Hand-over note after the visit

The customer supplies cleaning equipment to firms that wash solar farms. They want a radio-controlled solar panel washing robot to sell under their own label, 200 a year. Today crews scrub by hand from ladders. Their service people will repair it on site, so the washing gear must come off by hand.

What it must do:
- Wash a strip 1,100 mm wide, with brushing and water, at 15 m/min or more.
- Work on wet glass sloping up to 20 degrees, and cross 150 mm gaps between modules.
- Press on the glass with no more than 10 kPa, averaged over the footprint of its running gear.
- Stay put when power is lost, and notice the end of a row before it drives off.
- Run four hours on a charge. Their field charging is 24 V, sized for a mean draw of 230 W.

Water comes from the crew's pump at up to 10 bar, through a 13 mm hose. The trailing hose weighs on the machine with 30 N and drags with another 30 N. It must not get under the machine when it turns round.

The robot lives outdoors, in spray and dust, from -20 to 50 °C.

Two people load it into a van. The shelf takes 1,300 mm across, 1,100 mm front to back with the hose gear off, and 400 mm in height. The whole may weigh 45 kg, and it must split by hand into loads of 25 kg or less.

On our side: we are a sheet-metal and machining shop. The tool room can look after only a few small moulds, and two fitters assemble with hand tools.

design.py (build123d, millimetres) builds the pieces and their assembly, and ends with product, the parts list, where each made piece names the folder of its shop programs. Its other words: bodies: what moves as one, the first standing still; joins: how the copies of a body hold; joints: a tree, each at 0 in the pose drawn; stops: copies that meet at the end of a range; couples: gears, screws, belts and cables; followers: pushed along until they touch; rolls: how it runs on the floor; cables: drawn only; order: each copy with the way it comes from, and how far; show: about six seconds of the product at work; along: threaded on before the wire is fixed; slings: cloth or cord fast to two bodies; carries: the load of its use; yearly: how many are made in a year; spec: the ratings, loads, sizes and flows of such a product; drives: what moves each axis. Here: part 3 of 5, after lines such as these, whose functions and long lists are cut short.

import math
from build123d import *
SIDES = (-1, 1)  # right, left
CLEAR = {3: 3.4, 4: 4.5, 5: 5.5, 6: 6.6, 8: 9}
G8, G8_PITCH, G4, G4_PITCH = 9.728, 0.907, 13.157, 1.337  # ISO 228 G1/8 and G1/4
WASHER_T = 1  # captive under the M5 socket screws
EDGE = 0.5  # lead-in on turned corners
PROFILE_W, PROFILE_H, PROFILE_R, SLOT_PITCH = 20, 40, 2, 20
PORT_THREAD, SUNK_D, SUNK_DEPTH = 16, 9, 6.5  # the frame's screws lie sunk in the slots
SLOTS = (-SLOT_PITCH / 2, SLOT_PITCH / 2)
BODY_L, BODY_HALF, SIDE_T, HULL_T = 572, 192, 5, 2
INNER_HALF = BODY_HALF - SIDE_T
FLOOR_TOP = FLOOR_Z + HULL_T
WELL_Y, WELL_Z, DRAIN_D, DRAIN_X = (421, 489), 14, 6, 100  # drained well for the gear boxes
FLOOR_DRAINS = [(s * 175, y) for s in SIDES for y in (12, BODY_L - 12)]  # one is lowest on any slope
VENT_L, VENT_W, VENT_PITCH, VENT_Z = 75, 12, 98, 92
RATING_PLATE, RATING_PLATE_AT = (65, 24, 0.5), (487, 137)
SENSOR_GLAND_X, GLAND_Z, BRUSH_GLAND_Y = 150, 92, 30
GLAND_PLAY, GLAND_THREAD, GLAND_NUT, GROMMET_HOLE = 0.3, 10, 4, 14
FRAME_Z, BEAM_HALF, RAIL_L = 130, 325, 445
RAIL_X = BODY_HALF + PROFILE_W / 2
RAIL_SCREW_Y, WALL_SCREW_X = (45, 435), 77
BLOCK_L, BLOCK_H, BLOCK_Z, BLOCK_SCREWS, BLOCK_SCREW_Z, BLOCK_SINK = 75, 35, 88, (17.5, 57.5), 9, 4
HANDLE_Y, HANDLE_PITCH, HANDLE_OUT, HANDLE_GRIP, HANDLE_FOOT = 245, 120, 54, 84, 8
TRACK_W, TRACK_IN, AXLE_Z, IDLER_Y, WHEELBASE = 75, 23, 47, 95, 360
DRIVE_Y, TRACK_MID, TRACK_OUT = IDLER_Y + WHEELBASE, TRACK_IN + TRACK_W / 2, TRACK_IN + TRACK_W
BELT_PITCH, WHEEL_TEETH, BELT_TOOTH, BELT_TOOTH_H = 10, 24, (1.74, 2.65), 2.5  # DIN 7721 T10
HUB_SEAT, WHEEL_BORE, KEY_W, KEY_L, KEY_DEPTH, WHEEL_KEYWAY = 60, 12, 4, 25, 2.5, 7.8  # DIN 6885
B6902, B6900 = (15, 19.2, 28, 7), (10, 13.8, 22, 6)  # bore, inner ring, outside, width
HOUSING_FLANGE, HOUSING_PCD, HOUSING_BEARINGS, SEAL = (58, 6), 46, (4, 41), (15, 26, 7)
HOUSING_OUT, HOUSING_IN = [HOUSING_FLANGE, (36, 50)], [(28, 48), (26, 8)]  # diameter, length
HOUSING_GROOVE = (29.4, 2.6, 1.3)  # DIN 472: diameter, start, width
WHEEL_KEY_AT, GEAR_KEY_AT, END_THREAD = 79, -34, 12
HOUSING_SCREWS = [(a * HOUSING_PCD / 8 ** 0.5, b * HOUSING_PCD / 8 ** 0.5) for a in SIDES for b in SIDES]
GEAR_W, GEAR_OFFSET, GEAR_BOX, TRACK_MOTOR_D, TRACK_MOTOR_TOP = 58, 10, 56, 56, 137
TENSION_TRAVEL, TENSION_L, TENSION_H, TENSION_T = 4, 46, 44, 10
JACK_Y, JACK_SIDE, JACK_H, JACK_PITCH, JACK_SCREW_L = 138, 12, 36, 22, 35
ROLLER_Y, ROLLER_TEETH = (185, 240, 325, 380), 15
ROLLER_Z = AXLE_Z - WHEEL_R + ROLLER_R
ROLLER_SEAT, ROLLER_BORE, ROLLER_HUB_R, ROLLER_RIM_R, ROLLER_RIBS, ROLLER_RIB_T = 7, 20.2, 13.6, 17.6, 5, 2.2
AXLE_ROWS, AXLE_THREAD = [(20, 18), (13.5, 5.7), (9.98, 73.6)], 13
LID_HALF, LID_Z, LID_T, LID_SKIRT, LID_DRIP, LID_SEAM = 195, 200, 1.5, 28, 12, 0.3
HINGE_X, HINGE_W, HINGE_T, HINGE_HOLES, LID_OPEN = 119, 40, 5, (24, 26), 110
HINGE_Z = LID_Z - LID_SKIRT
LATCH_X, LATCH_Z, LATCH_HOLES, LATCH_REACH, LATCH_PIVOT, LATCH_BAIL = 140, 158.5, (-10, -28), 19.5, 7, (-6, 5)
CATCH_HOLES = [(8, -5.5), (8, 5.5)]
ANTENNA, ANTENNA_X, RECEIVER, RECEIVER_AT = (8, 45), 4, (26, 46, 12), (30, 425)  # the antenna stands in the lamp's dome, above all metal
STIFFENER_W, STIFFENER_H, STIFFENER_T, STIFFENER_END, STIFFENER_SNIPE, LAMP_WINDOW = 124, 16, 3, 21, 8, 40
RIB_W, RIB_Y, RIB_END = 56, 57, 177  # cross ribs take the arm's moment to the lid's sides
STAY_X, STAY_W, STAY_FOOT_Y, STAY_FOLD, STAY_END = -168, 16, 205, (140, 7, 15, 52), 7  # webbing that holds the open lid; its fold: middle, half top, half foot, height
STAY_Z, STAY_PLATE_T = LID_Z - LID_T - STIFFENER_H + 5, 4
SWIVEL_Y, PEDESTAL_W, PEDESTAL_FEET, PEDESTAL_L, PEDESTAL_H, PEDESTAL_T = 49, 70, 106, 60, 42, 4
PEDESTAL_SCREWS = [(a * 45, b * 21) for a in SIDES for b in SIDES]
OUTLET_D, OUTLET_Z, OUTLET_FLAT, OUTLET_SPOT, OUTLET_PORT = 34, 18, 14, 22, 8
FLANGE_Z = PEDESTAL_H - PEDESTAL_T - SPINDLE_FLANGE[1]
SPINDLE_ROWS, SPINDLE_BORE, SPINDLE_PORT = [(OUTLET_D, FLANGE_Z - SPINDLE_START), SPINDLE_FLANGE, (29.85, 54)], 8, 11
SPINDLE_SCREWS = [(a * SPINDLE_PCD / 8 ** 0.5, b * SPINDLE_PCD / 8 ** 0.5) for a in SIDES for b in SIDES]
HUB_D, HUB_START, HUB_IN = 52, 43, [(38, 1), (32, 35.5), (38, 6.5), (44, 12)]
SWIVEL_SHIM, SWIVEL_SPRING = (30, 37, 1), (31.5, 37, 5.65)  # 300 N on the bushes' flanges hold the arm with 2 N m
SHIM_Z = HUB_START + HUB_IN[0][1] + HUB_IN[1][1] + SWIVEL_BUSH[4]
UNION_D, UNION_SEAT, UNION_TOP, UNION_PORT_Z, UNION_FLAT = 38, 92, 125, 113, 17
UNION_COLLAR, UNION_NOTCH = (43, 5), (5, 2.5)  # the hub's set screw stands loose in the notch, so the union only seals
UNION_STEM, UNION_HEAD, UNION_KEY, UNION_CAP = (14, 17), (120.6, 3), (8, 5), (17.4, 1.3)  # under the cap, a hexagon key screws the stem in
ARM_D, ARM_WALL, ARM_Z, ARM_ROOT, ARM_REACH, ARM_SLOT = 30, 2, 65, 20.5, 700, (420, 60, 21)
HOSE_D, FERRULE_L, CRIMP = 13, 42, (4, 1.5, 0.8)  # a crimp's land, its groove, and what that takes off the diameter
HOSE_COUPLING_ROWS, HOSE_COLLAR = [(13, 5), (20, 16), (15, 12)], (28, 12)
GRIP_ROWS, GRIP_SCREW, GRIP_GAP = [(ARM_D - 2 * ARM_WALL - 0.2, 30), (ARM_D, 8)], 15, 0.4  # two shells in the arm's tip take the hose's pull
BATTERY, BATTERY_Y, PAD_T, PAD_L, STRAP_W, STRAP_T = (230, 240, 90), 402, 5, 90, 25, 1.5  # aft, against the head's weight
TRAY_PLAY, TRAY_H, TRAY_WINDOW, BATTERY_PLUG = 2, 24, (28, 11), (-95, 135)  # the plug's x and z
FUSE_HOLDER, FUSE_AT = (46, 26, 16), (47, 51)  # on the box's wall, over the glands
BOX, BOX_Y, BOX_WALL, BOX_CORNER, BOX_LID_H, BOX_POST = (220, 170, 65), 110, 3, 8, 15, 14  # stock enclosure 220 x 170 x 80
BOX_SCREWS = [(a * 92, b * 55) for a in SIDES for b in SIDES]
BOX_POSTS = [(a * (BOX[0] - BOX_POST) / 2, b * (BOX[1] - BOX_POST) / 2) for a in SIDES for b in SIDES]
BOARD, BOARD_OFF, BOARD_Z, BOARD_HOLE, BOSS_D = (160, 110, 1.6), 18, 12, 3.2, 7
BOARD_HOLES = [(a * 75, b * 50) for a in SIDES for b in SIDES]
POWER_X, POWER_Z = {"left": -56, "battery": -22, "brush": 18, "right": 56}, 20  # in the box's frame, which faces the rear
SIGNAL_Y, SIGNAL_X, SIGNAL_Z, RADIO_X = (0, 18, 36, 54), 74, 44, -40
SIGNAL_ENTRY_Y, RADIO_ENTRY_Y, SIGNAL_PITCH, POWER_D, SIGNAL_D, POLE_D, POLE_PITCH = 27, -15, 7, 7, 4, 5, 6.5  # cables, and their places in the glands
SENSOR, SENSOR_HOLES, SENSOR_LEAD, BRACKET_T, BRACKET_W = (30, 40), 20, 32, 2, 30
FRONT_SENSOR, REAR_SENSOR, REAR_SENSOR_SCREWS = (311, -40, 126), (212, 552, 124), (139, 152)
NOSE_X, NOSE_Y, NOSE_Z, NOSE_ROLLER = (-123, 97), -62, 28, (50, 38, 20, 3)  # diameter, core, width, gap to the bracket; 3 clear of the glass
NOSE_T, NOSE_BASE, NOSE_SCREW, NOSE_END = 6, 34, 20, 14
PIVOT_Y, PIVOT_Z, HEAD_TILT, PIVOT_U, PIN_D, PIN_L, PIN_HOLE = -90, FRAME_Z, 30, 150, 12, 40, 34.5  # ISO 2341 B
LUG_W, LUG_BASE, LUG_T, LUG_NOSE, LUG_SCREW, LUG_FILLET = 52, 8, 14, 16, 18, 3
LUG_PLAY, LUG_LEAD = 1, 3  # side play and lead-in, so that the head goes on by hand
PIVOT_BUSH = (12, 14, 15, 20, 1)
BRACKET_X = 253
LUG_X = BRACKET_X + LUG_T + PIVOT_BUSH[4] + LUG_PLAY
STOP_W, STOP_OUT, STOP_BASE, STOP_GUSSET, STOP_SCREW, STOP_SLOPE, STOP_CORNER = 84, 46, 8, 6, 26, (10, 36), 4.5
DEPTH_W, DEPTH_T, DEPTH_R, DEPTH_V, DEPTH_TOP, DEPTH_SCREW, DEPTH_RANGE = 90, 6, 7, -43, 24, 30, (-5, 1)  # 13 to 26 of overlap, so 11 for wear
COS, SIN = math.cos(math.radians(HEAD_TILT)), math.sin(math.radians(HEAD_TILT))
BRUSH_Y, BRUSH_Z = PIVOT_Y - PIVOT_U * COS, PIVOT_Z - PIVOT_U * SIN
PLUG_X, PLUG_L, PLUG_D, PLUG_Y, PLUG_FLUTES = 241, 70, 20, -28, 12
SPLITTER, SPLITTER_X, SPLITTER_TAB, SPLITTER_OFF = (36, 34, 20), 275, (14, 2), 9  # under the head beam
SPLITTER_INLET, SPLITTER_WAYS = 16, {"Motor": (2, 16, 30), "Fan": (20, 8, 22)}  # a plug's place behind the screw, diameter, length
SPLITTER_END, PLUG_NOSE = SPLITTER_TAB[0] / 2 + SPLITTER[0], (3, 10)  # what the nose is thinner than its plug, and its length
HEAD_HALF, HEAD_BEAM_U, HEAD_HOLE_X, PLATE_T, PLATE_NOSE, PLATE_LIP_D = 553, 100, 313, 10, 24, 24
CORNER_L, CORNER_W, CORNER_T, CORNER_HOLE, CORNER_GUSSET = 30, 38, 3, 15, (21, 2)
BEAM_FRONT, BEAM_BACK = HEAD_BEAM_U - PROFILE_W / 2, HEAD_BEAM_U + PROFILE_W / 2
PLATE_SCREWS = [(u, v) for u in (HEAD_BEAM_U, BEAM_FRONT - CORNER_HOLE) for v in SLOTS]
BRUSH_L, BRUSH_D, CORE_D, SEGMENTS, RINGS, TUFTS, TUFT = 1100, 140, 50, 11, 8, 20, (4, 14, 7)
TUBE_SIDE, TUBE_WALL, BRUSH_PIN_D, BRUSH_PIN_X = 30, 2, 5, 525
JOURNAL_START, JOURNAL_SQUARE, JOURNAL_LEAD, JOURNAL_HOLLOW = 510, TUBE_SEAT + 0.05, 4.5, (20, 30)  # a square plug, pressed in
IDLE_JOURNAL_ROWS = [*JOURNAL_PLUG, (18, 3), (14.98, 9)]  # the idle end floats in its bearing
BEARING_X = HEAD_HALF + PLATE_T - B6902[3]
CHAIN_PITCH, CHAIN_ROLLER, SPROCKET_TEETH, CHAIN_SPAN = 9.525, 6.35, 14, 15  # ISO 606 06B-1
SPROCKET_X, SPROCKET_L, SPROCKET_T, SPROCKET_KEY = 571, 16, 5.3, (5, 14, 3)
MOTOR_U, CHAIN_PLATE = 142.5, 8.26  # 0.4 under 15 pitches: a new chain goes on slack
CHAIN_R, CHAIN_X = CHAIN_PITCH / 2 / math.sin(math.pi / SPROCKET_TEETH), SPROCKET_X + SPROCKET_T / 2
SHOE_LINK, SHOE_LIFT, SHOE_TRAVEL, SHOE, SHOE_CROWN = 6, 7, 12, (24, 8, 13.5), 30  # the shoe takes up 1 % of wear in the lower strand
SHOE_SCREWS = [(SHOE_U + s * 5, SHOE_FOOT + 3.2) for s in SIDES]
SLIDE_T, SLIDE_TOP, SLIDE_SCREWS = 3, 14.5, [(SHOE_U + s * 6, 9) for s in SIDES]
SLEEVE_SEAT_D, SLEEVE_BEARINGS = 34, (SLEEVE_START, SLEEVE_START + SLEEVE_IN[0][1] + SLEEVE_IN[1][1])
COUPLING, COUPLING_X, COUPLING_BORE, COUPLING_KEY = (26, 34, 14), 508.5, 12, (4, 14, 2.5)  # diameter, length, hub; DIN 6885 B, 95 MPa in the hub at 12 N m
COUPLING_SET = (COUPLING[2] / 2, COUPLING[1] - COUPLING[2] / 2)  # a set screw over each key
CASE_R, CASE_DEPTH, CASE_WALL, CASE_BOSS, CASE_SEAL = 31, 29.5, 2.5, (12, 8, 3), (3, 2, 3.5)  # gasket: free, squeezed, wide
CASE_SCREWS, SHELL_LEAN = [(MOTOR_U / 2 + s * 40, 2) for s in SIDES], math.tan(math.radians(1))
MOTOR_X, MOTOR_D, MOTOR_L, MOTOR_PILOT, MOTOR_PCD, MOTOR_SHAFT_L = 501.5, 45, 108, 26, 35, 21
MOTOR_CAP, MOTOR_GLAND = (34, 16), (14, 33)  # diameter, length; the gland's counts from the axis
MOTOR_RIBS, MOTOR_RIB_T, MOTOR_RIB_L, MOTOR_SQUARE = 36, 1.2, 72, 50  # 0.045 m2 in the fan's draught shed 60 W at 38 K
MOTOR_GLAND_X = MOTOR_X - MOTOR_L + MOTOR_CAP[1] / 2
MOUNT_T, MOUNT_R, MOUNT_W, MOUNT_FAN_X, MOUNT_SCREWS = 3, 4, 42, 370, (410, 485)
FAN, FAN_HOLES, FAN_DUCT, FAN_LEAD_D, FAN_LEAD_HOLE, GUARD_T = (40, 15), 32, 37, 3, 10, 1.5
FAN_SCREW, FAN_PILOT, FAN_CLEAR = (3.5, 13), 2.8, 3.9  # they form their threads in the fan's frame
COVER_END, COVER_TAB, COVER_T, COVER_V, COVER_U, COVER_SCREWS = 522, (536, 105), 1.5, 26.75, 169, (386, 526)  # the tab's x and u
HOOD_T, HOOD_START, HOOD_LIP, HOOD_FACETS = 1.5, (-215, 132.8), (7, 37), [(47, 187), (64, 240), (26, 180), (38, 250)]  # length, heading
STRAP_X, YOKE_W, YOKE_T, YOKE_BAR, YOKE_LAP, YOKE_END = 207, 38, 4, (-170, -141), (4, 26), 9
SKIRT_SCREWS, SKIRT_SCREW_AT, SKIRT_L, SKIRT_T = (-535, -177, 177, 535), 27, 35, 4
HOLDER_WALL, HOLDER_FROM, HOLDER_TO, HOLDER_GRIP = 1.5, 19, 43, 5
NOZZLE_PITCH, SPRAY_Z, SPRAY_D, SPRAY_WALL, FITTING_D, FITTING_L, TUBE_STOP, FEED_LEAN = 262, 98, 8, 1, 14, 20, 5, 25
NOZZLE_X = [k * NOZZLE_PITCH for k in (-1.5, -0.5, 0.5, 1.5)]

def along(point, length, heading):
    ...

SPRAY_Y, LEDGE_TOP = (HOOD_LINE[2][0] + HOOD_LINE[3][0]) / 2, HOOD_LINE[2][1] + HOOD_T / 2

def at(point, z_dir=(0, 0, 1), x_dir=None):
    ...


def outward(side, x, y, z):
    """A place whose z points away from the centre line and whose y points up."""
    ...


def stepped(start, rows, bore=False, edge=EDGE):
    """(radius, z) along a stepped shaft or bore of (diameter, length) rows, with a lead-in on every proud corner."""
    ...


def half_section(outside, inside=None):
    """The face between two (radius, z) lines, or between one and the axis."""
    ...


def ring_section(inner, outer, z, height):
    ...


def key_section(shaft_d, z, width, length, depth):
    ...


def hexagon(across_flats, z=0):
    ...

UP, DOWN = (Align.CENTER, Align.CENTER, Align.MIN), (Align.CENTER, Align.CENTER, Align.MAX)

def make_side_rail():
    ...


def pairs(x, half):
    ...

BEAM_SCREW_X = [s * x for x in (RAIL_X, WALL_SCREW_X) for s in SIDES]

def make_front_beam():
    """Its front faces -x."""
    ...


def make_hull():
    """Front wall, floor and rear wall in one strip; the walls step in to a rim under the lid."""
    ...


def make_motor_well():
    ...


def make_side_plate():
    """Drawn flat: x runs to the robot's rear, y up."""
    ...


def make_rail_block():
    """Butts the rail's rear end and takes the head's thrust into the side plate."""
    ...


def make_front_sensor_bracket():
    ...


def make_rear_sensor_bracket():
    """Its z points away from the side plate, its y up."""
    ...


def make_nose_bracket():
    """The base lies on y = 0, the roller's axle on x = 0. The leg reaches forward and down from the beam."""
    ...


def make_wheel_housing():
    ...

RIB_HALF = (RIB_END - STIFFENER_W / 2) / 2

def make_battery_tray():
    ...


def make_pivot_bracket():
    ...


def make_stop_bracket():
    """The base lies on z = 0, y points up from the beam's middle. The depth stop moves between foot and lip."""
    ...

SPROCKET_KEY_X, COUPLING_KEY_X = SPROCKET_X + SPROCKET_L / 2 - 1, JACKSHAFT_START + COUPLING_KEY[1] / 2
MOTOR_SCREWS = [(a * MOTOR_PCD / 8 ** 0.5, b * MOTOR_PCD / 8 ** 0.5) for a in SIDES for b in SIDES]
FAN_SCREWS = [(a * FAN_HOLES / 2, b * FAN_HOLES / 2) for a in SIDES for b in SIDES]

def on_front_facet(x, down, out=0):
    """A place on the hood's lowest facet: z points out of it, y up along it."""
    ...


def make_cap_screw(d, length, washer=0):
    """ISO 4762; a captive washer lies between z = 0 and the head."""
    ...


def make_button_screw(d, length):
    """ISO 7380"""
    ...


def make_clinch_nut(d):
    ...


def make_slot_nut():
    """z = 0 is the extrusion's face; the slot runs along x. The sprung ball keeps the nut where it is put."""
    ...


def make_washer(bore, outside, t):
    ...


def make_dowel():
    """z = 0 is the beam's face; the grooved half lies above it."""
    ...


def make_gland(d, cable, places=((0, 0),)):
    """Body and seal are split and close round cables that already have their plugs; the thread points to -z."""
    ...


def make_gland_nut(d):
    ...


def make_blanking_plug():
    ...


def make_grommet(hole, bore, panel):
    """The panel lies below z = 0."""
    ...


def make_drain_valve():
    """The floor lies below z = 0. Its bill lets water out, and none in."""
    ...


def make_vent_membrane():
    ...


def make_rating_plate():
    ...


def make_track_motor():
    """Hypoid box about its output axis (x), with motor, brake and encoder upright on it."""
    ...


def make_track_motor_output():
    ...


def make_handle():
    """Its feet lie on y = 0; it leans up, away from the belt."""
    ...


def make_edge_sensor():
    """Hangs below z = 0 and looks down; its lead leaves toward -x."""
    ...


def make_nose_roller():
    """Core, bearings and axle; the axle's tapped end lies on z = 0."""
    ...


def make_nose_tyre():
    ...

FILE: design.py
def make_fuse_holder():
    """Its back lies on z = 0, its leads run along x, and its cap faces +y."""
    with BuildPart() as holder:
        Box(FUSE_HOLDER[0], FUSE_HOLDER[1] / 2, FUSE_HOLDER[2], align=(Align.CENTER, Align.MAX, Align.MIN))
        Box(FUSE_HOLDER[0] - 14, FUSE_HOLDER[1] / 2, FUSE_HOLDER[2], align=(Align.CENTER, Align.MIN, Align.MIN))
        fillet(holder.edges().group_by(Axis.Y)[-1], 3)
    return holder.part


def on_box_wall(way, across, z):
    """A place on the outside of the box's wall that faces that way; its y points up."""
    x, y = (w * size / 2 if w else across for w, size in zip(way, BOX))
    return at((x, y, z), (*way, 0), (-way[1], way[0], 0))


POWER_ENTRIES = {name: on_box_wall((0, -1), x, POWER_Z) for name, x in POWER_X.items()}
SIGNAL_ENTRIES, RADIO_ENTRY = [on_box_wall((-s, 0), SIGNAL_ENTRY_Y, SIGNAL_Z) for s in SIDES], on_box_wall((-1, 0), RADIO_ENTRY_Y, SIGNAL_Z)
POLES, SIGNAL_WAYS = [(s * POLE_PITCH / 2, 0) for s in SIDES], [(a * SIGNAL_PITCH / 2, b * SIGNAL_PITCH / 2) for a in SIDES for b in SIDES]


def box_shell(height, closed):
    """Walls and corner posts from z = 0, with a skin from z = closed."""
    with BuildPart() as shell:
        with BuildSketch():
            RectangleRounded(*BOX[:2], BOX_CORNER)
            Rectangle(BOX[0] - 2 * BOX_WALL, BOX[1] - 2 * BOX_POST, mode=Mode.SUBTRACT)
            Rectangle(BOX[0] - 2 * BOX_POST, BOX[1] - 2 * BOX_WALL, mode=Mode.SUBTRACT)
        extrude(amount=height)
        with BuildSketch(Plane.XY.offset(closed)):
            RectangleRounded(*BOX[:2], BOX_CORNER)
        extrude(amount=BOX_WALL)
    return shell.part


def make_controller_box():
    with BuildPart() as box:
        add(box_shell(BOX[2], 0))
        with Locations(*[(x, BOARD_OFF + y, BOARD_Z) for x, y in BOARD_HOLES]):
            Cylinder(BOSS_D / 2, BOARD_Z, align=DOWN)
            Hole(3 / 2, 7)
        with Locations(*[(x, y, BOX[2]) for x, y in BOX_POSTS]):
            Hole(4 / 2, 12)
        with Locations(*BOX_SCREWS):
            Hole(CLEAR[4] / 2)
        for d, entries in ((20, POWER_ENTRIES.values()), (25, SIGNAL_ENTRIES), (16, [RADIO_ENTRY])):
            with Locations(*entries):
                Hole((d + GLAND_PLAY) / 2, BOX_WALL + 1)
    return box.part


def make_box_lid():
    # The gasket is poured into its rim
    with BuildPart() as lid:
        add(box_shell(BOX_LID_H, BOX_LID_H - BOX_WALL))
        with Locations(*[(x, y, BOX_LID_H) for x, y in BOX_POSTS]):
            CounterBoreHole(CLEAR[4] / 2, 9 / 2, BOX_LID_H / 2)
    return lid.part


def make_connector_half():
    """Half of the in-line connector, from its mating face along z."""
    with BuildPart() as half:
        revolve(half_section(stepped(0, [(PLUG_D + 2, 8), (PLUG_D, 16), (PLUG_D - 4, PLUG_L / 2 - 24)], edge=1)), Axis.Z)
        with PolarLocations(PLUG_D / 2 + 1.8, PLUG_FLUTES):  # the coupling ring's grip
            Cylinder(1.5, 8, align=UP, mode=Mode.SUBTRACT)
        for s, mode in zip(SIDES, (Mode.SUBTRACT, Mode.ADD)):  # each half's contact block enters the other, and keys them
            with Locations((s * PLUG_D / 5, 0)):
                Box(5, 10, 12, mode=mode)
    return half.part


def plug_nose(d, grip=0):
    """The flat keys it."""
    r = (d - PLUG_NOSE[0] + grip) / 2
    with BuildSketch() as nose:
        Circle(r)
        with Locations((0, r)):
            Rectangle(d, 1.5, mode=Mode.SUBTRACT)
    return nose.sketch


def on_splitter(across):
    return at((SPLITTER_END, -across, SPLITTER[2] / 2), (1, 0, 0), (0, 1, 0))


def make_splitter():
    """Its screw stands at the origin. The cable is moulded into its -x end; both sockets face +x."""
    side, t = SPLITTER_TAB
    with BuildPart() as splitter:
        with Locations((SPLITTER_END - SPLITTER[0] / 2, -SPLITTER_OFF)):
            Box(*SPLITTER, align=UP)
        fillet(splitter.edges().filter_by(Axis.X).group_by(Axis.Z)[-1], 4)
        Box(side, side, t, align=UP)
        Hole(CLEAR[5] / 2)
        with Locations(at((side / 2, -SPLITTER_INLET, SPLITTER[2] / 2), (-1, 0, 0))):
            Cone(POWER_D / 2 + 3, POWER_D / 2 + 1, side, align=UP)
        for across, d, _ in SPLITTER_WAYS.values():
            with BuildSketch(Plane(on_splitter(across))):
                add(plug_nose(d))
            extrude(amount=-PLUG_NOSE[1], mode=Mode.SUBTRACT)
    return splitter.part


def make_lead_plug(way):
    """Its shoulder lies on z = 0; the socket's seal grips its nose."""
    _, d, length = SPLITTER_WAYS[way]
    with BuildPart() as plug:
        revolve(half_section(stepped(0, [(d, length - 8), (0.7 * d, 8)])), Axis.Z)
        extrude(plug_nose(d, 0.06), -PLUG_NOSE[1])
    return plug.part


def make_connector_clip():
    """A P-clip; its screw stands at the origin, the connector lies along x."""
    y, r = PLUG_Y + PROFILE_W / 2, PLUG_D / 2
    with BuildPart() as clip:
        with BuildSketch(Plane.YZ):
            with Locations((y, r + 1.5)):
                Circle(r + 1.5)
            with Locations(((y + 6) / 2, 1)):
                Rectangle(6 - y, 2)
            with Locations((y, r + 1.5)):
                Circle(r, mode=Mode.SUBTRACT)
        extrude(amount=6, both=True)
        Hole(CLEAR[5] / 2)
    return clip.part


def make_union_stem():
    """It runs up through the body, and ends in a head with a hexagon socket."""
    (shank, collar), (head_z, head_h) = UNION_STEM, UNION_HEAD
    with BuildPart() as stem:
        revolve(half_section(stepped(UNION_SEAT - 9, [(G4, 9), (collar, 3), (shank, head_z - UNION_SEAT - 3), (collar, head_h)])), Axis.Z)
        extrude(hexagon(UNION_KEY[0], head_z + head_h), -UNION_KEY[1], mode=Mode.SUBTRACT)
        with Locations((0, 0, UNION_PORT_Z + 4)):
            Cylinder(SPINDLE_BORE / 2, UNION_TOP, align=DOWN, mode=Mode.SUBTRACT)
        with Locations(at((0, 0, UNION_PORT_Z), (0, 1, 0))):
            Hole(7 / 2)
    return stem.part


def make_union_body():
    with BuildPart() as body:
        revolve(half_section(stepped(UNION_SEAT + 0.5, [UNION_COLLAR, (UNION_D, UNION_TOP - UNION_SEAT - 0.5 - UNION_COLLAR[1])], edge=1)), Axis.Z)
        with Locations((0, UNION_COLLAR[0] / 2, UNION_SEAT)):
            Box(UNION_NOTCH[0], 2 * UNION_NOTCH[1], UNION_COLLAR[1] + 0.5, align=UP, mode=Mode.SUBTRACT)
        with Locations((0, 0, UNION_SEAT)):
            Hole(UNION_CAP[0] / 2, 3.1)
        with Locations((0, 0, UNION_TOP)):
            CounterBoreHole(UNION_STEM[0] / 2 + 0.02, UNION_CAP[0] / 2, UNION_TOP - UNION_HEAD[0] + 0.1)
        revolve(ring_section(UNION_STEM[0] - 1, UNION_STEM[1], UNION_PORT_Z - 4, 8), Axis.Z, mode=Mode.SUBTRACT)  # the water's way round the stem
        with Locations(at((0, UNION_D / 2, UNION_PORT_Z), (0, 1, 0))):
            Hole(7 / 2, UNION_D / 2)
            CounterBoreHole(G4 / 2, 20 / 2, UNION_D / 2 - UNION_FLAT, UNION_D / 2 - UNION_FLAT + 8.5)
    return body.part


def make_union_cap():
    with BuildPart() as cap:
        revolve(half_section(stepped(UNION_TOP - UNION_CAP[1], [(UNION_CAP[0] + 0.04, UNION_CAP[1])], edge=0.2)), Axis.Z)
    return cap.part


def crimped(count):
    """Rows of a sleeve that is crimped on the hose."""
    land, groove, depth = CRIMP
    return [(HOSE_D + 3, land), *count * [(HOSE_D + 3 - depth, groove), (HOSE_D + 3, land)]]


def make_hose_ferrule():
    sleeve = crimped(4)
    with BuildPart() as ferrule:
        revolve(half_section(stepped(-8, [(G4, 8), (12, FERRULE_L - sum(length for _, length in sleeve)), *sleeve])), Axis.Z)
        extrude(hexagon(17), 8)
        Hole(7 / 2)
    return ferrule.part


COLLAR_Z = sum(length for _, length in crimped(3) + HOSE_COUPLING_ROWS[:2]) - HOSE_COLLAR[1]


def make_hose_coupling():
    with BuildPart() as coupling:
        revolve(half_section(stepped(0, crimped(3) + HOSE_COUPLING_ROWS)), Axis.Z)
        Hole(8 / 2)
        Hole(HOSE_D / 2, 20)
    return coupling.part


def make_hose_collar():
    """The quick coupling's release ring."""
    with BuildPart() as collar:
        revolve(half_section(stepped(COLLAR_Z, [HOSE_COLLAR], edge=2)), Axis.Z)
        with Locations((0, 0, COLLAR_Z)):
            Hole(HOSE_COUPLING_ROWS[1][0] / 2)
    return collar.part


def make_outlet_fitting():
    with BuildPart() as fitting:
        revolve(half_section(stepped(-OUTLET_PORT, [(G4, OUTLET_PORT), (FITTING_D, 14), (FITTING_D - 4, 1.5), (FITTING_D, 1.5)])), Axis.Z)  # it ends in the collet's release ring
        extrude(hexagon(17), 10)
        Hole(6 / 2)
        with Locations((0, 0, 17)):
            Hole(SPRAY_D / 2, 15)
    return fitting.part


STEM_H, STEM_SPIGOT, COLLET = 6, (9, 5), (SPRAY_D - 0.08, 5)


def make_push_fitting(ways, stem):
    """A push-in body about the tube's axis, with a socket along each of the ways, and a neck down to its threaded stem."""
    neck = SPRAY_Z - LEDGE_TOP - STEM_H
    with BuildPart() as fitting:
        Sphere(FITTING_D / 2 - 1.2)
        socket = revolve(half_section(stepped(0, [(FITTING_D - 3, 4), (FITTING_D, FITTING_L - 7), (FITTING_D - 4, 1.5), (FITTING_D, 1.5)], edge=0.3)), Axis.Z, mode=Mode.PRIVATE)
        with Locations(*[at((0, 0, 0), way) for way in ways]):
            add(socket)
        if stem:
            Cylinder(FITTING_D / 2 - 1.4, neck, align=DOWN)
            Cylinder(STEM_SPIGOT[0] / 2, neck + STEM_SPIGOT[1], align=DOWN)
            Cylinder(5 / 2, neck + STEM_SPIGOT[1], align=DOWN, mode=Mode.SUBTRACT)
        Sphere(3.2, mode=Mode.SUBTRACT)
        with Locations(*[at((0, 0, 0), way) for way in ways]):
            Cylinder(SPRAY_D / 2 - SPRAY_WALL, FITTING_L, align=UP, mode=Mode.SUBTRACT)
            with Locations((0, 0, TUBE_STOP)):
                Cylinder(SPRAY_D / 2, FITTING_L - TUBE_STOP - COLLET[1], align=UP, mode=Mode.SUBTRACT)
                Cylinder(COLLET[0] / 2, FITTING_L, align=UP, mode=Mode.SUBTRACT)
    return fitting.part


def make_fitting_stem():
    with BuildPart() as stem:
        extrude(hexagon(14), STEM_H)
        Cylinder(G8 / 2, 8, align=DOWN)
        with Locations((0, 0, STEM_H)):
            CounterBoreHole(5 / 2, STEM_SPIGOT[0] / 2, STEM_SPIGOT[1])
    return stem.part


def make_nozzle():
    """Flat fan nozzle; its G1/8 socket opens at z = 0."""
    with BuildPart() as nozzle:
        extrude(hexagon(14), -10)
        Cylinder(5, 16, align=DOWN)
        Hole(G8 / 2, 8)
        Hole(4 / 2, 13)
        Hole(2 / 2)
        with BuildSketch(Plane.YZ):
            Polygon((0, -14.5), (-1.5, -16), (1.5, -16), align=None)
        extrude(amount=5, both=True, mode=Mode.SUBTRACT)
    return nozzle.part


def make_brush_segment():
    length = BRUSH_L / SEGMENTS
    root, tip, thick = TUFT
    end = math.sqrt(BRUSH_D ** 2 - tip ** 2) / 2
    with BuildPart() as segment:
        Cylinder(CORE_D / 2, length)
        for k in range(RINGS):
            with BuildSketch(Plane.XY.offset((k + 0.5) * length / RINGS - length / 2)):
                with PolarLocations(0, TUFTS, k % 2 * 180 / TUFTS):
                    Polygon((CORE_D / 2 - 1, -root / 2), (end, -tip / 2), (end, tip / 2), (CORE_D / 2 - 1, root / 2), align=None)
            extrude(amount=thick / 2, both=True)
        with Locations(at((-BRUSH_Z * SIN, -BRUSH_Z * COS, 0), (-SIN, -COS, 0))):
            Box(BRUSH_D, BRUSH_D, BRUSH_D, align=UP, mode=Mode.SUBTRACT)
        Box(TUBE_SIDE + 0.2, TUBE_SIDE + 0.2, length, mode=Mode.SUBTRACT)
        with Locations(*[at((0, 0, s * (BRUSH_PIN_X - (BRUSH_L - length) / 2)), (0, 1, 0)) for s in SIDES]):
            Hole(BRUSH_PIN_D / 2)
    return segment.part


def make_skirt():
    """Strip brush, in the holder's frame."""
    top = HOLDER_GRIP - HOLDER_TO
    with BuildPart() as skirt:
        with BuildSketch(Plane.YZ.offset(HOLDER_WALL)):
            with Locations((top - SKIRT_L / 2, 0)):
                Rectangle(SKIRT_L, BRUSH_L)
            with Locations((top - HOLDER_GRIP - 2 - SKIRT_L / 2, 0)), GridLocations(0, 10, 1, BRUSH_L // 10 - 1):
                Rectangle(SKIRT_L, 0.5, mode=Mode.SUBTRACT)
        extrude(amount=SKIRT_T)
    return skirt.part


def make_brush_motor():
    """The gear head's face lies on z = 0. The ribs of its jacket fill the duct."""
    with BuildPart() as motor:
        revolve(half_section(stepped(-MOTOR_L, [MOTOR_CAP, (MOTOR_D, MOTOR_L - MOTOR_CAP[1]), (MOTOR_PILOT, 2)])), Axis.Z)
        with BuildSketch(Plane.XY.offset(MOTOR_CAP[1] + 1 - MOTOR_L)):
            with PolarLocations(MOTOR_D / 2 - 1, MOTOR_RIBS):
                Rectangle(MOTOR_D / 2, MOTOR_RIB_T, align=(Align.MIN, Align.CENTER))
            Rectangle(MOTOR_SQUARE, MOTOR_SQUARE, mode=Mode.INTERSECT)
        extrude(amount=MOTOR_RIB_L)
        with Locations(at((0, 0, MOTOR_GLAND_X - MOTOR_X), (0, -1, 0))):  # the sealed end cap's gland
            Cylinder(MOTOR_GLAND[0] / 2, MOTOR_GLAND[1], align=UP)
        with Locations(*MOTOR_SCREWS):
            Hole(4 / 2, 8)
        Hole(COUPLING_BORE / 2 + 0.05, 10)
    return motor.part


def make_brush_motor_shaft():
    """With its key."""
    with BuildPart() as shaft:
        revolve(half_section(stepped(-9.9, [(COUPLING_BORE - 0.02, MOTOR_SHAFT_L + 9.9)])), Axis.Z)
        extrude(key_section(COUPLING_BORE, MOTOR_SHAFT_L - COUPLING_KEY[1] / 2, *COUPLING_KEY), COUPLING_KEY[0])
    return shaft.part


def make_coupling():
    """Two hubs and the disc that floats between them, which keeps the keys in."""
    d, length, hub = COUPLING
    with BuildPart() as coupling:
        revolve(half_section(stepped(0, [(d, hub), (d - 1.5, length - 2 * hub), (d, hub)]), stepped(0, [(COUPLING_BORE, length)], bore=True)), Axis.Z)
        with Locations(*[(0, WHEEL_KEYWAY / 2, z) for z in (0, length)]):
            Box(COUPLING_KEY[0], WHEEL_KEYWAY, 2 * (hub + EDGE), mode=Mode.SUBTRACT)
        with Locations(*[at((0, d / 2, z), Y) for z in COUPLING_SET]):
            Hole(4 / 2, d / 2)
    return coupling.part


def make_fan():
    side, depth = FAN
    with BuildPart() as fan:
        with BuildSketch():
            RectangleRounded(side, side, 3)
            Circle(FAN_DUCT / 2, mode=Mode.SUBTRACT)
            with Locations(*FAN_SCREWS):
                Circle(FAN_PILOT / 2, mode=Mode.SUBTRACT)
        extrude(amount=depth)
        Cylinder(10, depth - 1, align=UP)
        with PolarLocations(14.5, 3):
            Box(10, 2, 1.5, align=UP)
        with PolarLocations(13.5, 7), Locations(Location((0, 0, depth / 2 + 0.5), (35, 0, 0))):
            Box(8, 9, 0.8)
    return fan.part


def make_fan_guard():
    with BuildPart() as guard:
        with BuildSketch():
            for r in (18, 13, 8):
                Circle(r + 0.6)
                Circle(r - 0.6, mode=Mode.SUBTRACT)
            with PolarLocations(0, 2, 45, 180):
                Rectangle(FAN_HOLES * 2 ** 0.5, 1.2)
            with Locations(*FAN_SCREWS):
                Circle(FAN_CLEAR / 2 + GUARD_T)
                Circle(FAN_CLEAR / 2, mode=Mode.SUBTRACT)
        extrude(amount=GUARD_T)
    return guard.part


def make_sprocket():
    """Teeth from z = 0, hub beyond them; keyway and a tooth gap point along +y."""
    seat = CHAIN_ROLLER / 2 + 0.05
    with BuildPart() as sprocket:
        with BuildSketch():
            Circle(CHAIN_R + 1.9)
            with PolarLocations(CHAIN_R, SPROCKET_TEETH, 90):
                Circle(seat, mode=Mode.SUBTRACT)
                Polygon((0, 0), (-1.4, -2.9), (3, -5), (3, 5), (-1.4, 2.9), align=None, mode=Mode.SUBTRACT)
        extrude(amount=SPROCKET_T)
        Cylinder(31 / 2, SPROCKET_L, align=UP)
        Hole(B6902[0] / 2)
        with Locations((0, 4.9)):
            Box(SPROCKET_KEY[0], 9.8, 2 * SPROCKET_L, mode=Mode.SUBTRACT)
    return sprocket.part


def make_chain():
    """The shoe lifts its lower strand."""
    pitch, wrap = MOTOR_U / CHAIN_SPAN, [90 - k * 360 / SPROCKET_TEETH for k in range(SPROCKET_TEETH // 2)]
    lift = [SHOE_LIFT * min(k / SHOE_LINK, (CHAIN_SPAN - k) / (CHAIN_SPAN - SHOE_LINK)) for k in range(CHAIN_SPAN + 1)]
    pins = [*[(k * pitch, CHAIN_R) for k in range(CHAIN_SPAN)], *[along((MOTOR_U, 0), CHAIN_R, a) for a in wrap],
            *[(k * pitch, lift[k] - CHAIN_R) for k in range(CHAIN_SPAN, 0, -1)], *[along((0, 0), CHAIN_R, a - 180) for a in wrap]]
    links = list(zip(pins, pins[1:] + pins[:1]))
    with BuildPart() as chain:
        for first, z, t in ((0, 2.86, 1.4), (1, 4.31, 1.05)):  # inner and outer plates
            with BuildSketch(Plane.XY.offset(z), Plane.XY.offset(-z - t)):
                for a, b in links[first::2]:
                    SlotCenterPoint(((a[0] + b[0]) / 2, (a[1] + b[1]) / 2), b, CHAIN_PLATE)
            extrude(amount=t)
        with Locations(*pins):
            Cylinder(CHAIN_ROLLER / 2, 5.72)
            Cylinder(3.28 / 2, 13.5)
    return chain.part


# ---------------------------------------------------------------- where each copy stands

HEAD = Location((0, BRUSH_Y, BRUSH_Z), (HEAD_TILT, 0, 0))
SWIVEL = Pos(0, SWIVEL_Y, LID_Z)
IN_BOX = Pos(0, BOX_Y, FLOOR_TOP) * Rot(0, 0, 180)
FLIP = Rot(180, 0, 0)
X, Y, Z = (1, 0, 0), (0, 1, 0), (0, 0, 1)
FRONT, BELOW = (0, -1, 0), (0, 0, -1)


def lifted(places, z):
    return [p * Pos(0, 0, z) for p in places]


def spread(places, points, z=0):
    return [p * Pos(x, y, z) for p in places for x, y in points]


def key_places(places, shaft_d, z, depth):
    return [p * at((0, shaft_d / 2 - depth, z), Y, Z) for p in places]


wheels = [outward(s, BODY_HALF, y, AXLE_Z) for y in (DRIVE_Y, IDLER_Y) for s in SIDES]
rollers = [outward(s, BODY_HALF, y, ROLLER_Z) for s in SIDES for y in ROLLER_Y]
jacks = [outward(s, BODY_HALF, JACK_Y, AXLE_Z) for s in SIDES]
rail_blocks = [outward(s, BODY_HALF, RAIL_L + BLOCK_L / 2, BLOCK_Z) for s in SIDES]
hinges = [Pos(s * HINGE_X, -HINGE_T, HINGE_Z) for s in SIDES]
hinge_holes = {leaf: [h * at((a * HINGE_HOLES[0] / 2, 0, leaf * HINGE_HOLES[1] / 2), FRONT) for h in hinges for a in SIDES] for leaf in SIDES}
latches = [at((s * LATCH_X, BODY_L, LATCH_Z), Y, Z) for s in SIDES]
catches = [p * Pos(LATCH_REACH, 0, 0) for p in latches]

latch_holes, catch_holes = spread(latches, [(x, 0) for x in LATCH_HOLES]), spread(catches, CATCH_HOLES)
sensors = [at((s * x, y, z), Z, (s, 0, 0)) for x, y, z in (FRONT_SENSOR, REAR_SENSOR) for s in SIDES]
pins = [outward(s, LUG_X + LUG_T / 2, PIVOT_Y, PIVOT_Z) for s in SIDES]
sensor_glands = [at((s * SENSOR_GLAND_X, 0, GLAND_Z), FRONT) for s in SIDES]
side_ports = [outward(s, BODY_HALF, BRUSH_GLAND_Y, GLAND_Z) for s in SIDES]
brush_ends = [HEAD * outward(s, 0, 0, 0) for s in SIDES]
chain_axes = [HEAD * outward(1, 0, u, 0) for u in (0, MOTOR_U)]
fan_place = HEAD * outward(-1, -MOUNT_FAN_X, MOTOR_U, 0)
spray_points = [Pos(x, SPRAY_Y, LEDGE_TOP) for x in NOZZLE_X]
skirt_place = on_front_facet(0, 0, -HOOD_T / 2) * at((0, 0, 0), X, BELOW)
skirt_holes = [on_front_facet(x, SKIRT_SCREW_AT, HOOD_T / 2) for x in SKIRT_SCREWS]
FEED_WAY = (0, *along((0, 0), 1, 90 - FEED_LEAN))
HOSE_END, HOSE_WAY = (20, SWIVEL_Y + ARM_REACH + 90, LID_Z + ARM_Z - 65), (0, 0.5, -(0.75 ** 0.5))
UNDER_STIFFENER = LID_Z - LID_T - STIFFENER_T
lid_clips = [at((s * RECEIVER_AT[0], y, UNDER_STIFFENER), BELOW, Y) for s in SIDES for y in (340, 220, 100)]
wall_clips = [at((s * 130, HULL_T, 135), Y, X) for s in SIDES]
floor_clips = [at((x, y, FLOOR_TOP), Z, Y) for x in (-151, -131, 131, 151, 171) for y in (350, 250)]
brush_clips = [at((INNER_HALF, y, GLAND_Z), (-1, 0, 0), Y) for y in (200, 120)]
box_glands = {d: [IN_BOX * p for p in entries] for d, entries in ((20, POWER_ENTRIES.values()), (25, SIGNAL_ENTRIES), (16, [RADIO_ENTRY]))}
stay_head, stay_foot = at((STAY_X, RIB_Y + RIB_W / 2, STAY_Z), Y), Pos(STAY_X, STAY_FOOT_Y, FLOOR_TOP)
grips = [SWIVEL * at((0, ARM_REACH, ARM_Z), Y, (s, 0, 0)) for s in SIDES]
in_case = chain_axes[0] * Pos(0, 0, HEAD_HALF + PLATE_T)
PLUG_Z = FRAME_Z + PROFILE_H / 2 + PLUG_D / 2 + 1.5


def beam_slots(xs, rows=SLOTS):
    return [at((x, -PROFILE_W, FRAME_Z + z), FRONT, X) for x in xs for z in rows]


def head_slots(xs, u=BEAM_BACK, way=Y):
    return [HEAD * at((x, u, v), way, X) for x in xs for v in SLOTS]


def behind(places, t):
    """The same places on the far face of a wall t thick."""
    return [p * Pos(0, 0, -t) * FLIP for p in places]


# Points on the extrusions' faces: z points out of the slot, x along it
rail_slots = [outward(s, BODY_HALF + PROFILE_W, y, FRAME_Z + z) for s in SIDES for y in RAIL_SCREW_Y for z in SLOTS]
handle_slots = [at((s * (BODY_HALF + PROFILE_W), HANDLE_Y + a * HANDLE_PITCH / 2, FRAME_Z + SLOTS[0]), (s, 0, 0), Y) for s in SIDES for a in SIDES]
bracket_slots = beam_slots(pairs(BRACKET_X, LUG_SCREW) + [s * STOP_SCREW for s in SIDES])
top_slots = [Pos(x, -PROFILE_W / 2, FRAME_Z + PROFILE_H / 2) for x in (-FRONT_SENSOR[0], FRONT_SENSOR[0], PLUG_X + 16)]
light_slots = top_slots + beam_slots([s * FRONT_SENSOR[0] for s in SIDES], SLOTS[1:])
nose_slots, noses = beam_slots([x + NOSE_SCREW for x in NOSE_X]), [outward(1, x, NOSE_Y, NOSE_Z) for x in NOSE_X]
lug_slots, depth_slots, mount_slots = head_slots(pairs(LUG_X, LUG_SCREW)), head_slots([s * DEPTH_SCREW for s in SIDES]), head_slots(MOUNT_SCREWS)
hood_slots = head_slots([s * STRAP_X for s in SIDES])
corner_slots = head_slots([s * (HEAD_HALF - CORNER_HOLE) for s in SIDES], BEAM_FRONT, FRONT)
cover_slots = [HEAD * Pos(x, HEAD_BEAM_U, PROFILE_H / 2) for x in COVER_SCREWS]
splitter_slot = HEAD * at((SPLITTER_X, HEAD_BEAM_U, -PROFILE_H / 2), BELOW, X)

AT = {
    "Side plate": [at((s * (BODY_HALF - SIDE_T / 2), 0, 0), X, Y) for s in SIDES],
    "Side rail": [at((s * RAIL_X, 0, FRAME_Z), Y, (s, 0, 0)) for s in SIDES],
    "Rail nut": handle_slots,
    "Rail screw": lifted(rail_slots, -SUNK_DEPTH),
    "Beam screw": lifted(beam_slots(BEAM_SCREW_X[:2]), -SUNK_DEPTH),
    "Wall screw": lifted(beam_slots(BEAM_SCREW_X[2:]), -SUNK_DEPTH),
    "Wall nut": behind(beam_slots(BEAM_SCREW_X[2:]), PROFILE_W + HULL_T),
    "Bracket dowel": beam_slots(pairs(BRACKET_X, LUG_SCREW), [0]),
    "Drain valve": [Pos(x, y, FLOOR_TOP) for x, y in FLOOR_DRAINS] + [Pos(s * DRAIN_X, sum(WELL_Y) / 2, WELL_Z + HULL_T) for s in SIDES],
    "Vent membrane": [at((k * VENT_PITCH, BODY_L - HULL_T, VENT_Z), FRONT, X) for k in (-1, 0, 1)],
    "Beam nut": bracket_slots + nose_slots + light_slots,
    "Rail block": rail_blocks,
    "Block screw": spread(rail_blocks, [(x - BLOCK_L / 2, BLOCK_SCREW_Z) for x in BLOCK_SCREWS], PROFILE_W - BLOCK_SINK - 1),
    "Handle": [at((s * (BODY_HALF + PROFILE_W), HANDLE_Y, FRAME_Z + SLOTS[0]), Z, (0, -s, 0)) for s in SIDES],
    "Handle screw": lifted(handle_slots, HANDLE_FOOT),
    "Pivot bracket": [at((s * BRACKET_X, -PROFILE_W, FRAME_Z), (-1, 0, 0), FRONT) for s in SIDES],
    "Bracket screw": lifted(bracket_slots, LUG_BASE),
    "Nose bracket": [Pos(x, -PROFILE_W, FRAME_Z) for x in NOSE_X],
    "Nose roller": noses,
    "Nose tyre": noses,
    "Nose axle screw": [p * Pos(0, 0, -NOSE_T) * FLIP for p in noses],
    "Nose screw": lifted(nose_slots, NOSE_T),
    "Front sensor bracket": [Pos(s * FRONT_SENSOR[0], 0, FRAME_Z) for s in SIDES],
    "Rear sensor bracket": [outward(s, BODY_HALF, *REAR_SENSOR[1:]) for s in SIDES],
    "Sensor bracket screw": lifted(light_slots + [outward(s, BODY_HALF, REAR_SENSOR[1], z) for s in SIDES for z in REAR_SENSOR_SCREWS], BRACKET_T),
    "Edge sensor": sensors,
    "Sensor screw": spread(sensors, [(a * SENSOR_HOLES / 2, b * SENSOR_HOLES / 2) for a in SIDES for b in SIDES], BRACKET_T),
    "Sensor gland": sensor_glands + box_glands[16],
    "Sensor gland nut": behind(sensor_glands, HULL_T) + behind(box_glands[16], BOX_WALL),
    "Port nut": behind(side_ports, SIDE_T) + behind(box_glands[20], BOX_WALL),
    "Sensor grommet": [outward(s, BODY_HALF, REAR_SENSOR[1], REAR_SENSOR[2] - SENSOR_LEAD) for s in SIDES],
    "Brush connector": [outward(s, s * PLUG_X, PLUG_Y, PLUG_Z) for s in SIDES],
    "Track motor": [Pos(s * (INNER_HALF - GEAR_W / 2), DRIVE_Y, AXLE_Z) for s in SIDES],
    "Track motor output": lifted(wheels[:2], -SIDE_T - GEAR_W / 2),
    "Wheel housing": wheels,
    "Housing screw": spread(wheels, HOUSING_SCREWS, HOUSING_FLANGE[1]),
    "Wheel bearing inner": [p * Pos(0, 0, z) for p in wheels for z in HOUSING_BEARINGS],
    "Housing circlip": lifted(wheels, HOUSING_GROOVE[1] + 0.05),
    "Shaft seal": lifted(wheels, sum(length for _, length in HOUSING_IN) - SEAL[2]),
    "Drive shaft": wheels[:2],
    "Idler shaft": wheels[2:],
    "Wheel key": key_places(wheels, WHEEL_BORE, WHEEL_KEY_AT, KEY_DEPTH) + key_places(wheels[:2], WHEEL_BORE, GEAR_KEY_AT, KEY_DEPTH),
    "Track wheel": lifted(wheels, TRACK_MID),
    "Wheel hub": lifted(wheels, TRACK_MID),
    "Wheel washer": lifted(wheels, TRACK_OUT),
    "Wheel screw, thread lock": lifted(wheels, TRACK_OUT + 1.2),
    "Tension plate": lifted(wheels[2:], -SIDE_T - TENSION_T),
    "Jack block": lifted(jacks, -SIDE_T - JACK_SIDE),
    "Jack block screw": spread(jacks, [(0, s * JACK_PITCH / 2) for s in SIDES]),
    "Jack screw": [at((s * (INNER_HALF - JACK_SIDE / 2), IDLER_Y + TENSION_L / 2 + JACK_SCREW_L, AXLE_Z), Y, Z) for s in SIDES],
    "Jack nut": [at((s * (INNER_HALF - JACK_SIDE / 2), JACK_Y + JACK_SIDE / 2, AXLE_Z), Y, Z) for s in SIDES],
    "Roller axle": rollers,
    "Axle screw": [p * Pos(0, 0, -SIDE_T) * FLIP for p in rollers],
    "Road roller": [p * Pos(0, 0, TRACK_MID) * Rot(0, 0, (DRIVE_Y - y + BELT_PITCH / 2) / BELT_PITCH * 360 / ROLLER_TEETH) for p, y in zip(rollers, 2 * ROLLER_Y)],
    "Roller bearing inner": [p * Pos(0, 0, z) for p in rollers for z in (TRACK_IN + ROLLER_SEAT - B6900[3], TRACK_OUT - ROLLER_SEAT)],
    "Roller washer": lifted(rollers, sum(length for _, length in AXLE_ROWS)),
    "Roller screw, thread lock": lifted(rollers, sum(length for _, length in AXLE_ROWS) + 1.2),
    "Track belt": [at((s * (BODY_HALF + TRACK_MID), IDLER_Y, AXLE_Z), X, Y) for s in SIDES],
    "Battery pad": [Pos(0, BATTERY_Y + s * (PAD_L + TRAY_WINDOW[0] + 4) / 2, FLOOR_TOP + HULL_T) for s in SIDES],
    "Box nut": [p * FLIP for p in spread([IN_BOX], BOX_SCREWS, -HULL_T)],
    "Box screw": spread([IN_BOX], BOX_SCREWS, BOX_WALL),
    "Cable clip": lid_clips + wall_clips + floor_clips,
    "Brush cable clip": brush_clips,
    "Power gland": [side_ports[1], *[IN_BOX * p for name, p in POWER_ENTRIES.items() if name != "battery"]],
    "Signal gland": box_glands[25],
    "Signal gland nut": behind(box_glands[25], BOX_WALL),
    "Board screw": spread([IN_BOX * Pos(0, BOARD_OFF)], BOARD_HOLES, BOARD_Z + BOARD[2]),
    "Box lid screw": spread([IN_BOX], BOX_POSTS, BOX[2] + BOX_LID_H / 2),
    "Hinge fixed leaf": hinges,
    "Hinge screw": hinge_holes[-1] + hinge_holes[1],
    "Hinge nut": [p * Pos(0, 0, -HINGE_T - t) * FLIP for leaf, t in zip(SIDES, (HULL_T, LID_T)) for p in hinge_holes[leaf]],
    "Latch base": latches,
    "Latch catch": catches,
    "Latch screw, thread lock": lifted(latch_holes + catch_holes, 1),
    "Latch nut": [p * FLIP for p in lifted(latch_holes, -HULL_T) + lifted(catch_holes, -LID_T)],
    "Lid rib": [Pos(s * (RIB_END - RIB_HALF), RIB_Y, LID_Z - LID_T) for s in SIDES],
    "Pedestal screw": spread([SWIVEL], PEDESTAL_SCREWS, PEDESTAL_T),
    "Pedestal nut": [p * FLIP for p in spread([SWIVEL], PEDESTAL_SCREWS, -LID_T - STIFFENER_T)],
    "Swivel bush": [SWIVEL * Pos(0, 0, HUB_START + HUB_IN[0][1]) * FLIP, SWIVEL * Pos(0, 0, HUB_START + HUB_IN[0][1] + HUB_IN[1][1])],
    "Swivel shim": [SWIVEL * Pos(0, 0, z) for z in (SHIM_Z, SHIM_Z + SWIVEL_SHIM[2] + SWIVEL_SPRING[2], PEDESTAL_H)],
    "Spindle screw, thread lock": [p * FLIP for p in spread([SWIVEL], SPINDLE_SCREWS, FLANGE_Z)],
    "Hose grip": grips,
    "Grip screw": [p * at((ARM_D / 2, 0, -GRIP_SCREW), X) for p in grips],
    "Head pin": pins,
    "Pin washer": lifted(pins, -2 * LUG_T - PIVOT_BUSH[4] - LUG_PLAY - 2.5),
    "Pin clip": [p * Pos(0, 0, -PIN_HOLE) * Rot(0, 0, 180) for p in pins],
    "Head lug": [HEAD * at((s * LUG_X, BEAM_BACK, 0), X, Y) for s in SIDES],
    "Lug dowel": [HEAD * at((x, BEAM_BACK, 0), Y) for x in pairs(LUG_X, LUG_SCREW)],
    "Pivot bush": [p * Pos(0, 0, -LUG_T) * FLIP for p in pins],
    "Head nut": lug_slots + depth_slots + mount_slots + hood_slots + corner_slots + cover_slots + [splitter_slot],
    "Lug screw": lifted(lug_slots, LUG_BASE),
    "Depth screw": lifted(depth_slots, DEPTH_T),
    "Mount screw, thread lock": lifted(mount_slots, MOUNT_T),
    "Hood screw": lifted(hood_slots, YOKE_T),
    "Cover screw": lifted(cover_slots, COVER_T),
    "Corner bracket": [HEAD * at((s * HEAD_HALF, BEAM_FRONT, 0), (0, 0, s), (-s, 0, 0)) for s in SIDES],
    "Corner screw": lifted(corner_slots, CORNER_T),
    "Plate screw": [HEAD * outward(s, HEAD_HALF + PLATE_T, u, v) for s in SIDES for u, v in PLATE_SCREWS],
    "Corner nut": behind([HEAD * outward(s, HEAD_HALF, u, v) for s in SIDES for u, v in PLATE_SCREWS[2:]], CORNER_T),
    "Brush bearing inner": lifted(brush_ends, BEARING_X) + [chain_axes[1] * Pos(0, 0, x) for x in SLEEVE_BEARINGS],
    "Brush segment": [brush_ends[1] * Pos(0, 0, (k - (SEGMENTS - 1) / 2) * BRUSH_L / SEGMENTS) for k in range(SEGMENTS)],
    "Brush pin": [p * at((0, 0, BRUSH_PIN_X), Y) for p in brush_ends],
    "Jackshaft spacer": [chain_axes[1] * Pos(0, 0, x + B6902[3]) for x in SLEEVE_BEARINGS],
    "Sprocket key": key_places(chain_axes, B6902[0], SPROCKET_KEY_X, SPROCKET_KEY[2]),
    "Sprocket": lifted(chain_axes, SPROCKET_X),
    "Shaft washer": lifted(chain_axes, SPROCKET_X + SPROCKET_L) + lifted(brush_ends[:1], JOURNAL_START + sum(length for _, length in IDLE_JOURNAL_ROWS)),
    "Motor screw, thread lock": spread(chain_axes[1:], MOTOR_SCREWS, MOTOR_X + MOUNT_T),
    "Coupling key": key_places(chain_axes[1:], COUPLING_BORE, COUPLING_KEY_X, COUPLING_KEY[2]),
    "Coupling set screw, thread lock": [chain_axes[1] * at((0, COUPLING_BORE / 2 - COUPLING_KEY[2] + COUPLING_KEY[0] + 6, COUPLING_X + z), Y) for z in COUPLING_SET],
    "Slide screw, thread lock": spread([in_case], SLIDE_SCREWS, SLIDE_T),
    "Shoe screw, thread lock": spread([in_case], SHOE_SCREWS, SLIDE_T + SHOE[2]),
    "Fan screw": spread([fan_place], FAN_SCREWS, GUARD_T),
    "Case screw": spread([in_case], CASE_SCREWS, CASE_BOSS[2]),
    "Skirt screw": skirt_holes,
    "Skirt nut": [p * Pos(0, 0, -HOOD_T - HOLDER_WALL) * FLIP for p in skirt_holes],
    "Nozzle": lifted(spray_points, -HOOD_T),
    "Tee stem": spray_points[1:3],
    "Elbow stem": spray_points[::3],
    "Nozzle tee": lifted(spray_points[1:3], SPRAY_Z - LEDGE_TOP),
    "Nozzle elbow": [at((x, SPRAY_Y, SPRAY_Z), Z, (-x, 0, 0)) for x in NOZZLE_X[::3]],
    "Outer spray tube": [at((s * NOZZLE_PITCH, SPRAY_Y, SPRAY_Z), X) for s in SIDES],
    "Inner spray tube": [at((s * NOZZLE_PITCH / 4, SPRAY_Y, SPRAY_Z), X) for s in SIDES],
}
AT["Shaft screw, thread lock"] = lifted(AT["Shaft washer"], 1.5)
for copy, same in {"Wheel bearing outer": "Wheel bearing inner", "Roller bearing outer": "Roller bearing inner", "Brush bearing outer": "Brush bearing inner",
                   "Hinge moving leaf": "Hinge fixed leaf", "Latch lever": "Latch base", "Latch bail": "Latch base"}.items():
    AT[copy] = AT[same]


def placed(name, piece):
    return [place * piece for place in AT[name]]


if __name__ == "__main__":
    slot_nut, large_washer, shaft_screw = make_slot_nut(), make_washer(5.3, 15, 1.2), make_button_screw(5, 10)
    assembly = Compound(children=[
        make_hull(),  # Hull-1
        *placed("Side plate", make_side_plate()),  # Side plate
        Pos(0, sum(WELL_Y) / 2, WELL_Z) * make_motor_well(),  # Motor well-1
        Pos(0, BATTERY_Y, FLOOR_TOP) * make_battery_tray(),  # Battery tray-1
        *placed("Drain valve", make_drain_valve()),  # Drain valve
        *placed("Vent membrane", make_vent_membrane()),  # Vent membrane
        outward(-1, BODY_HALF, *RATING_PLATE_AT) * make_rating_plate(),  # Rating plate-1
        *placed("Side rail", make_side_rail()),  # Side rail
        *placed("Rail nut", slot_nut),  # Rail nut
        *placed("Rail screw", make_cap_screw(5, 18)),  # Rail screw
        at((0, -PROFILE_W / 2, FRAME_Z), X, Y) * make_front_beam(),  # Front beam-1
        *placed("Beam screw", make_cap_screw(5, 25)),  # Beam screw
        *placed("Wall screw", make_cap_screw(5, 18)),  # Wall screw
        *placed("Wall nut", make_clinch_nut(5)),  # Wall nut
        *placed("Beam nut", slot_nut),  # Beam nut
        *placed("Rail block", make_rail_block()),  # Rail block
        *placed("Block screw", make_cap_screw(5, 20)),  # Block screw
        *placed("Handle", make_handle()),  # Handle
        *placed("Handle screw", make_cap_screw(5, 14, WASHER_T)),  # Handle screw
        *placed("Pivot bracket", make_pivot_bracket()),  # Pivot bracket
        *placed("Bracket dowel", make_dowel()),  # Bracket dowel
        at((0, -PROFILE_W, FRAME_Z), FRONT, X) * make_stop_bracket(),  # Stop bracket-1
        *placed("Bracket screw", make_cap_screw(5, 14, WASHER_T)),  # Bracket screw
        *placed("Nose bracket", make_nose_bracket()),  # Nose bracket
        *placed("Nose roller", make_nose_roller()),  # Nose roller
        *placed("Nose tyre", make_nose_tyre()),  # Nose tyre
        *placed("Nose axle screw", make_cap_screw(8, 16)),  # Nose axle screw
        *placed("Nose screw", make_cap_screw(5, 12, WASHER_T)),  # Nose screw
        *placed("Front sensor bracket", make_front_sensor_bracket()),  # Front sensor bracket
        *placed("Rear sensor bracket", make_rear_sensor_bracket()),  # Rear sensor bracket
        *placed("Sensor bracket screw", make_cap_screw(5, 8, WASHER_T)),  # Sensor bracket screw
        *placed("Edge sensor", make_edge_sensor()),  # Edge sensor
        *placed("Sensor screw", make_button_screw(3, 6)),  # Sensor screw
        *placed("Sensor gland", make_gland(16, SIGNAL_D)),  # Sensor gland
        *placed("Sensor gland nut", make_gland_nut(16)),  # Sensor gland nut
        *placed("Power gland", make_gland(20, POWER_D)),  # Power gland
        side_ports[0] * make_blanking_plug(),  # Blanking plug-1
        *placed("Port nut", make_gland_nut(20)),  # Port nut
        *placed("Sensor grommet", make_grommet(GROMMET_HOLE, SIGNAL_D, SIDE_T)),  # Sensor grommet
        *placed("Brush connector", make_connector_half()),  # Brush connector
        top_slots[2] * make_connector_clip(),  # Connector clip-1
        *placed("Track motor", make_track_motor()),  # Track motor
        *placed("Track motor output", make_track_motor_output()),  # Track motor output
        *placed("Wheel housing", make_wheel_housing()),  # Wheel housing
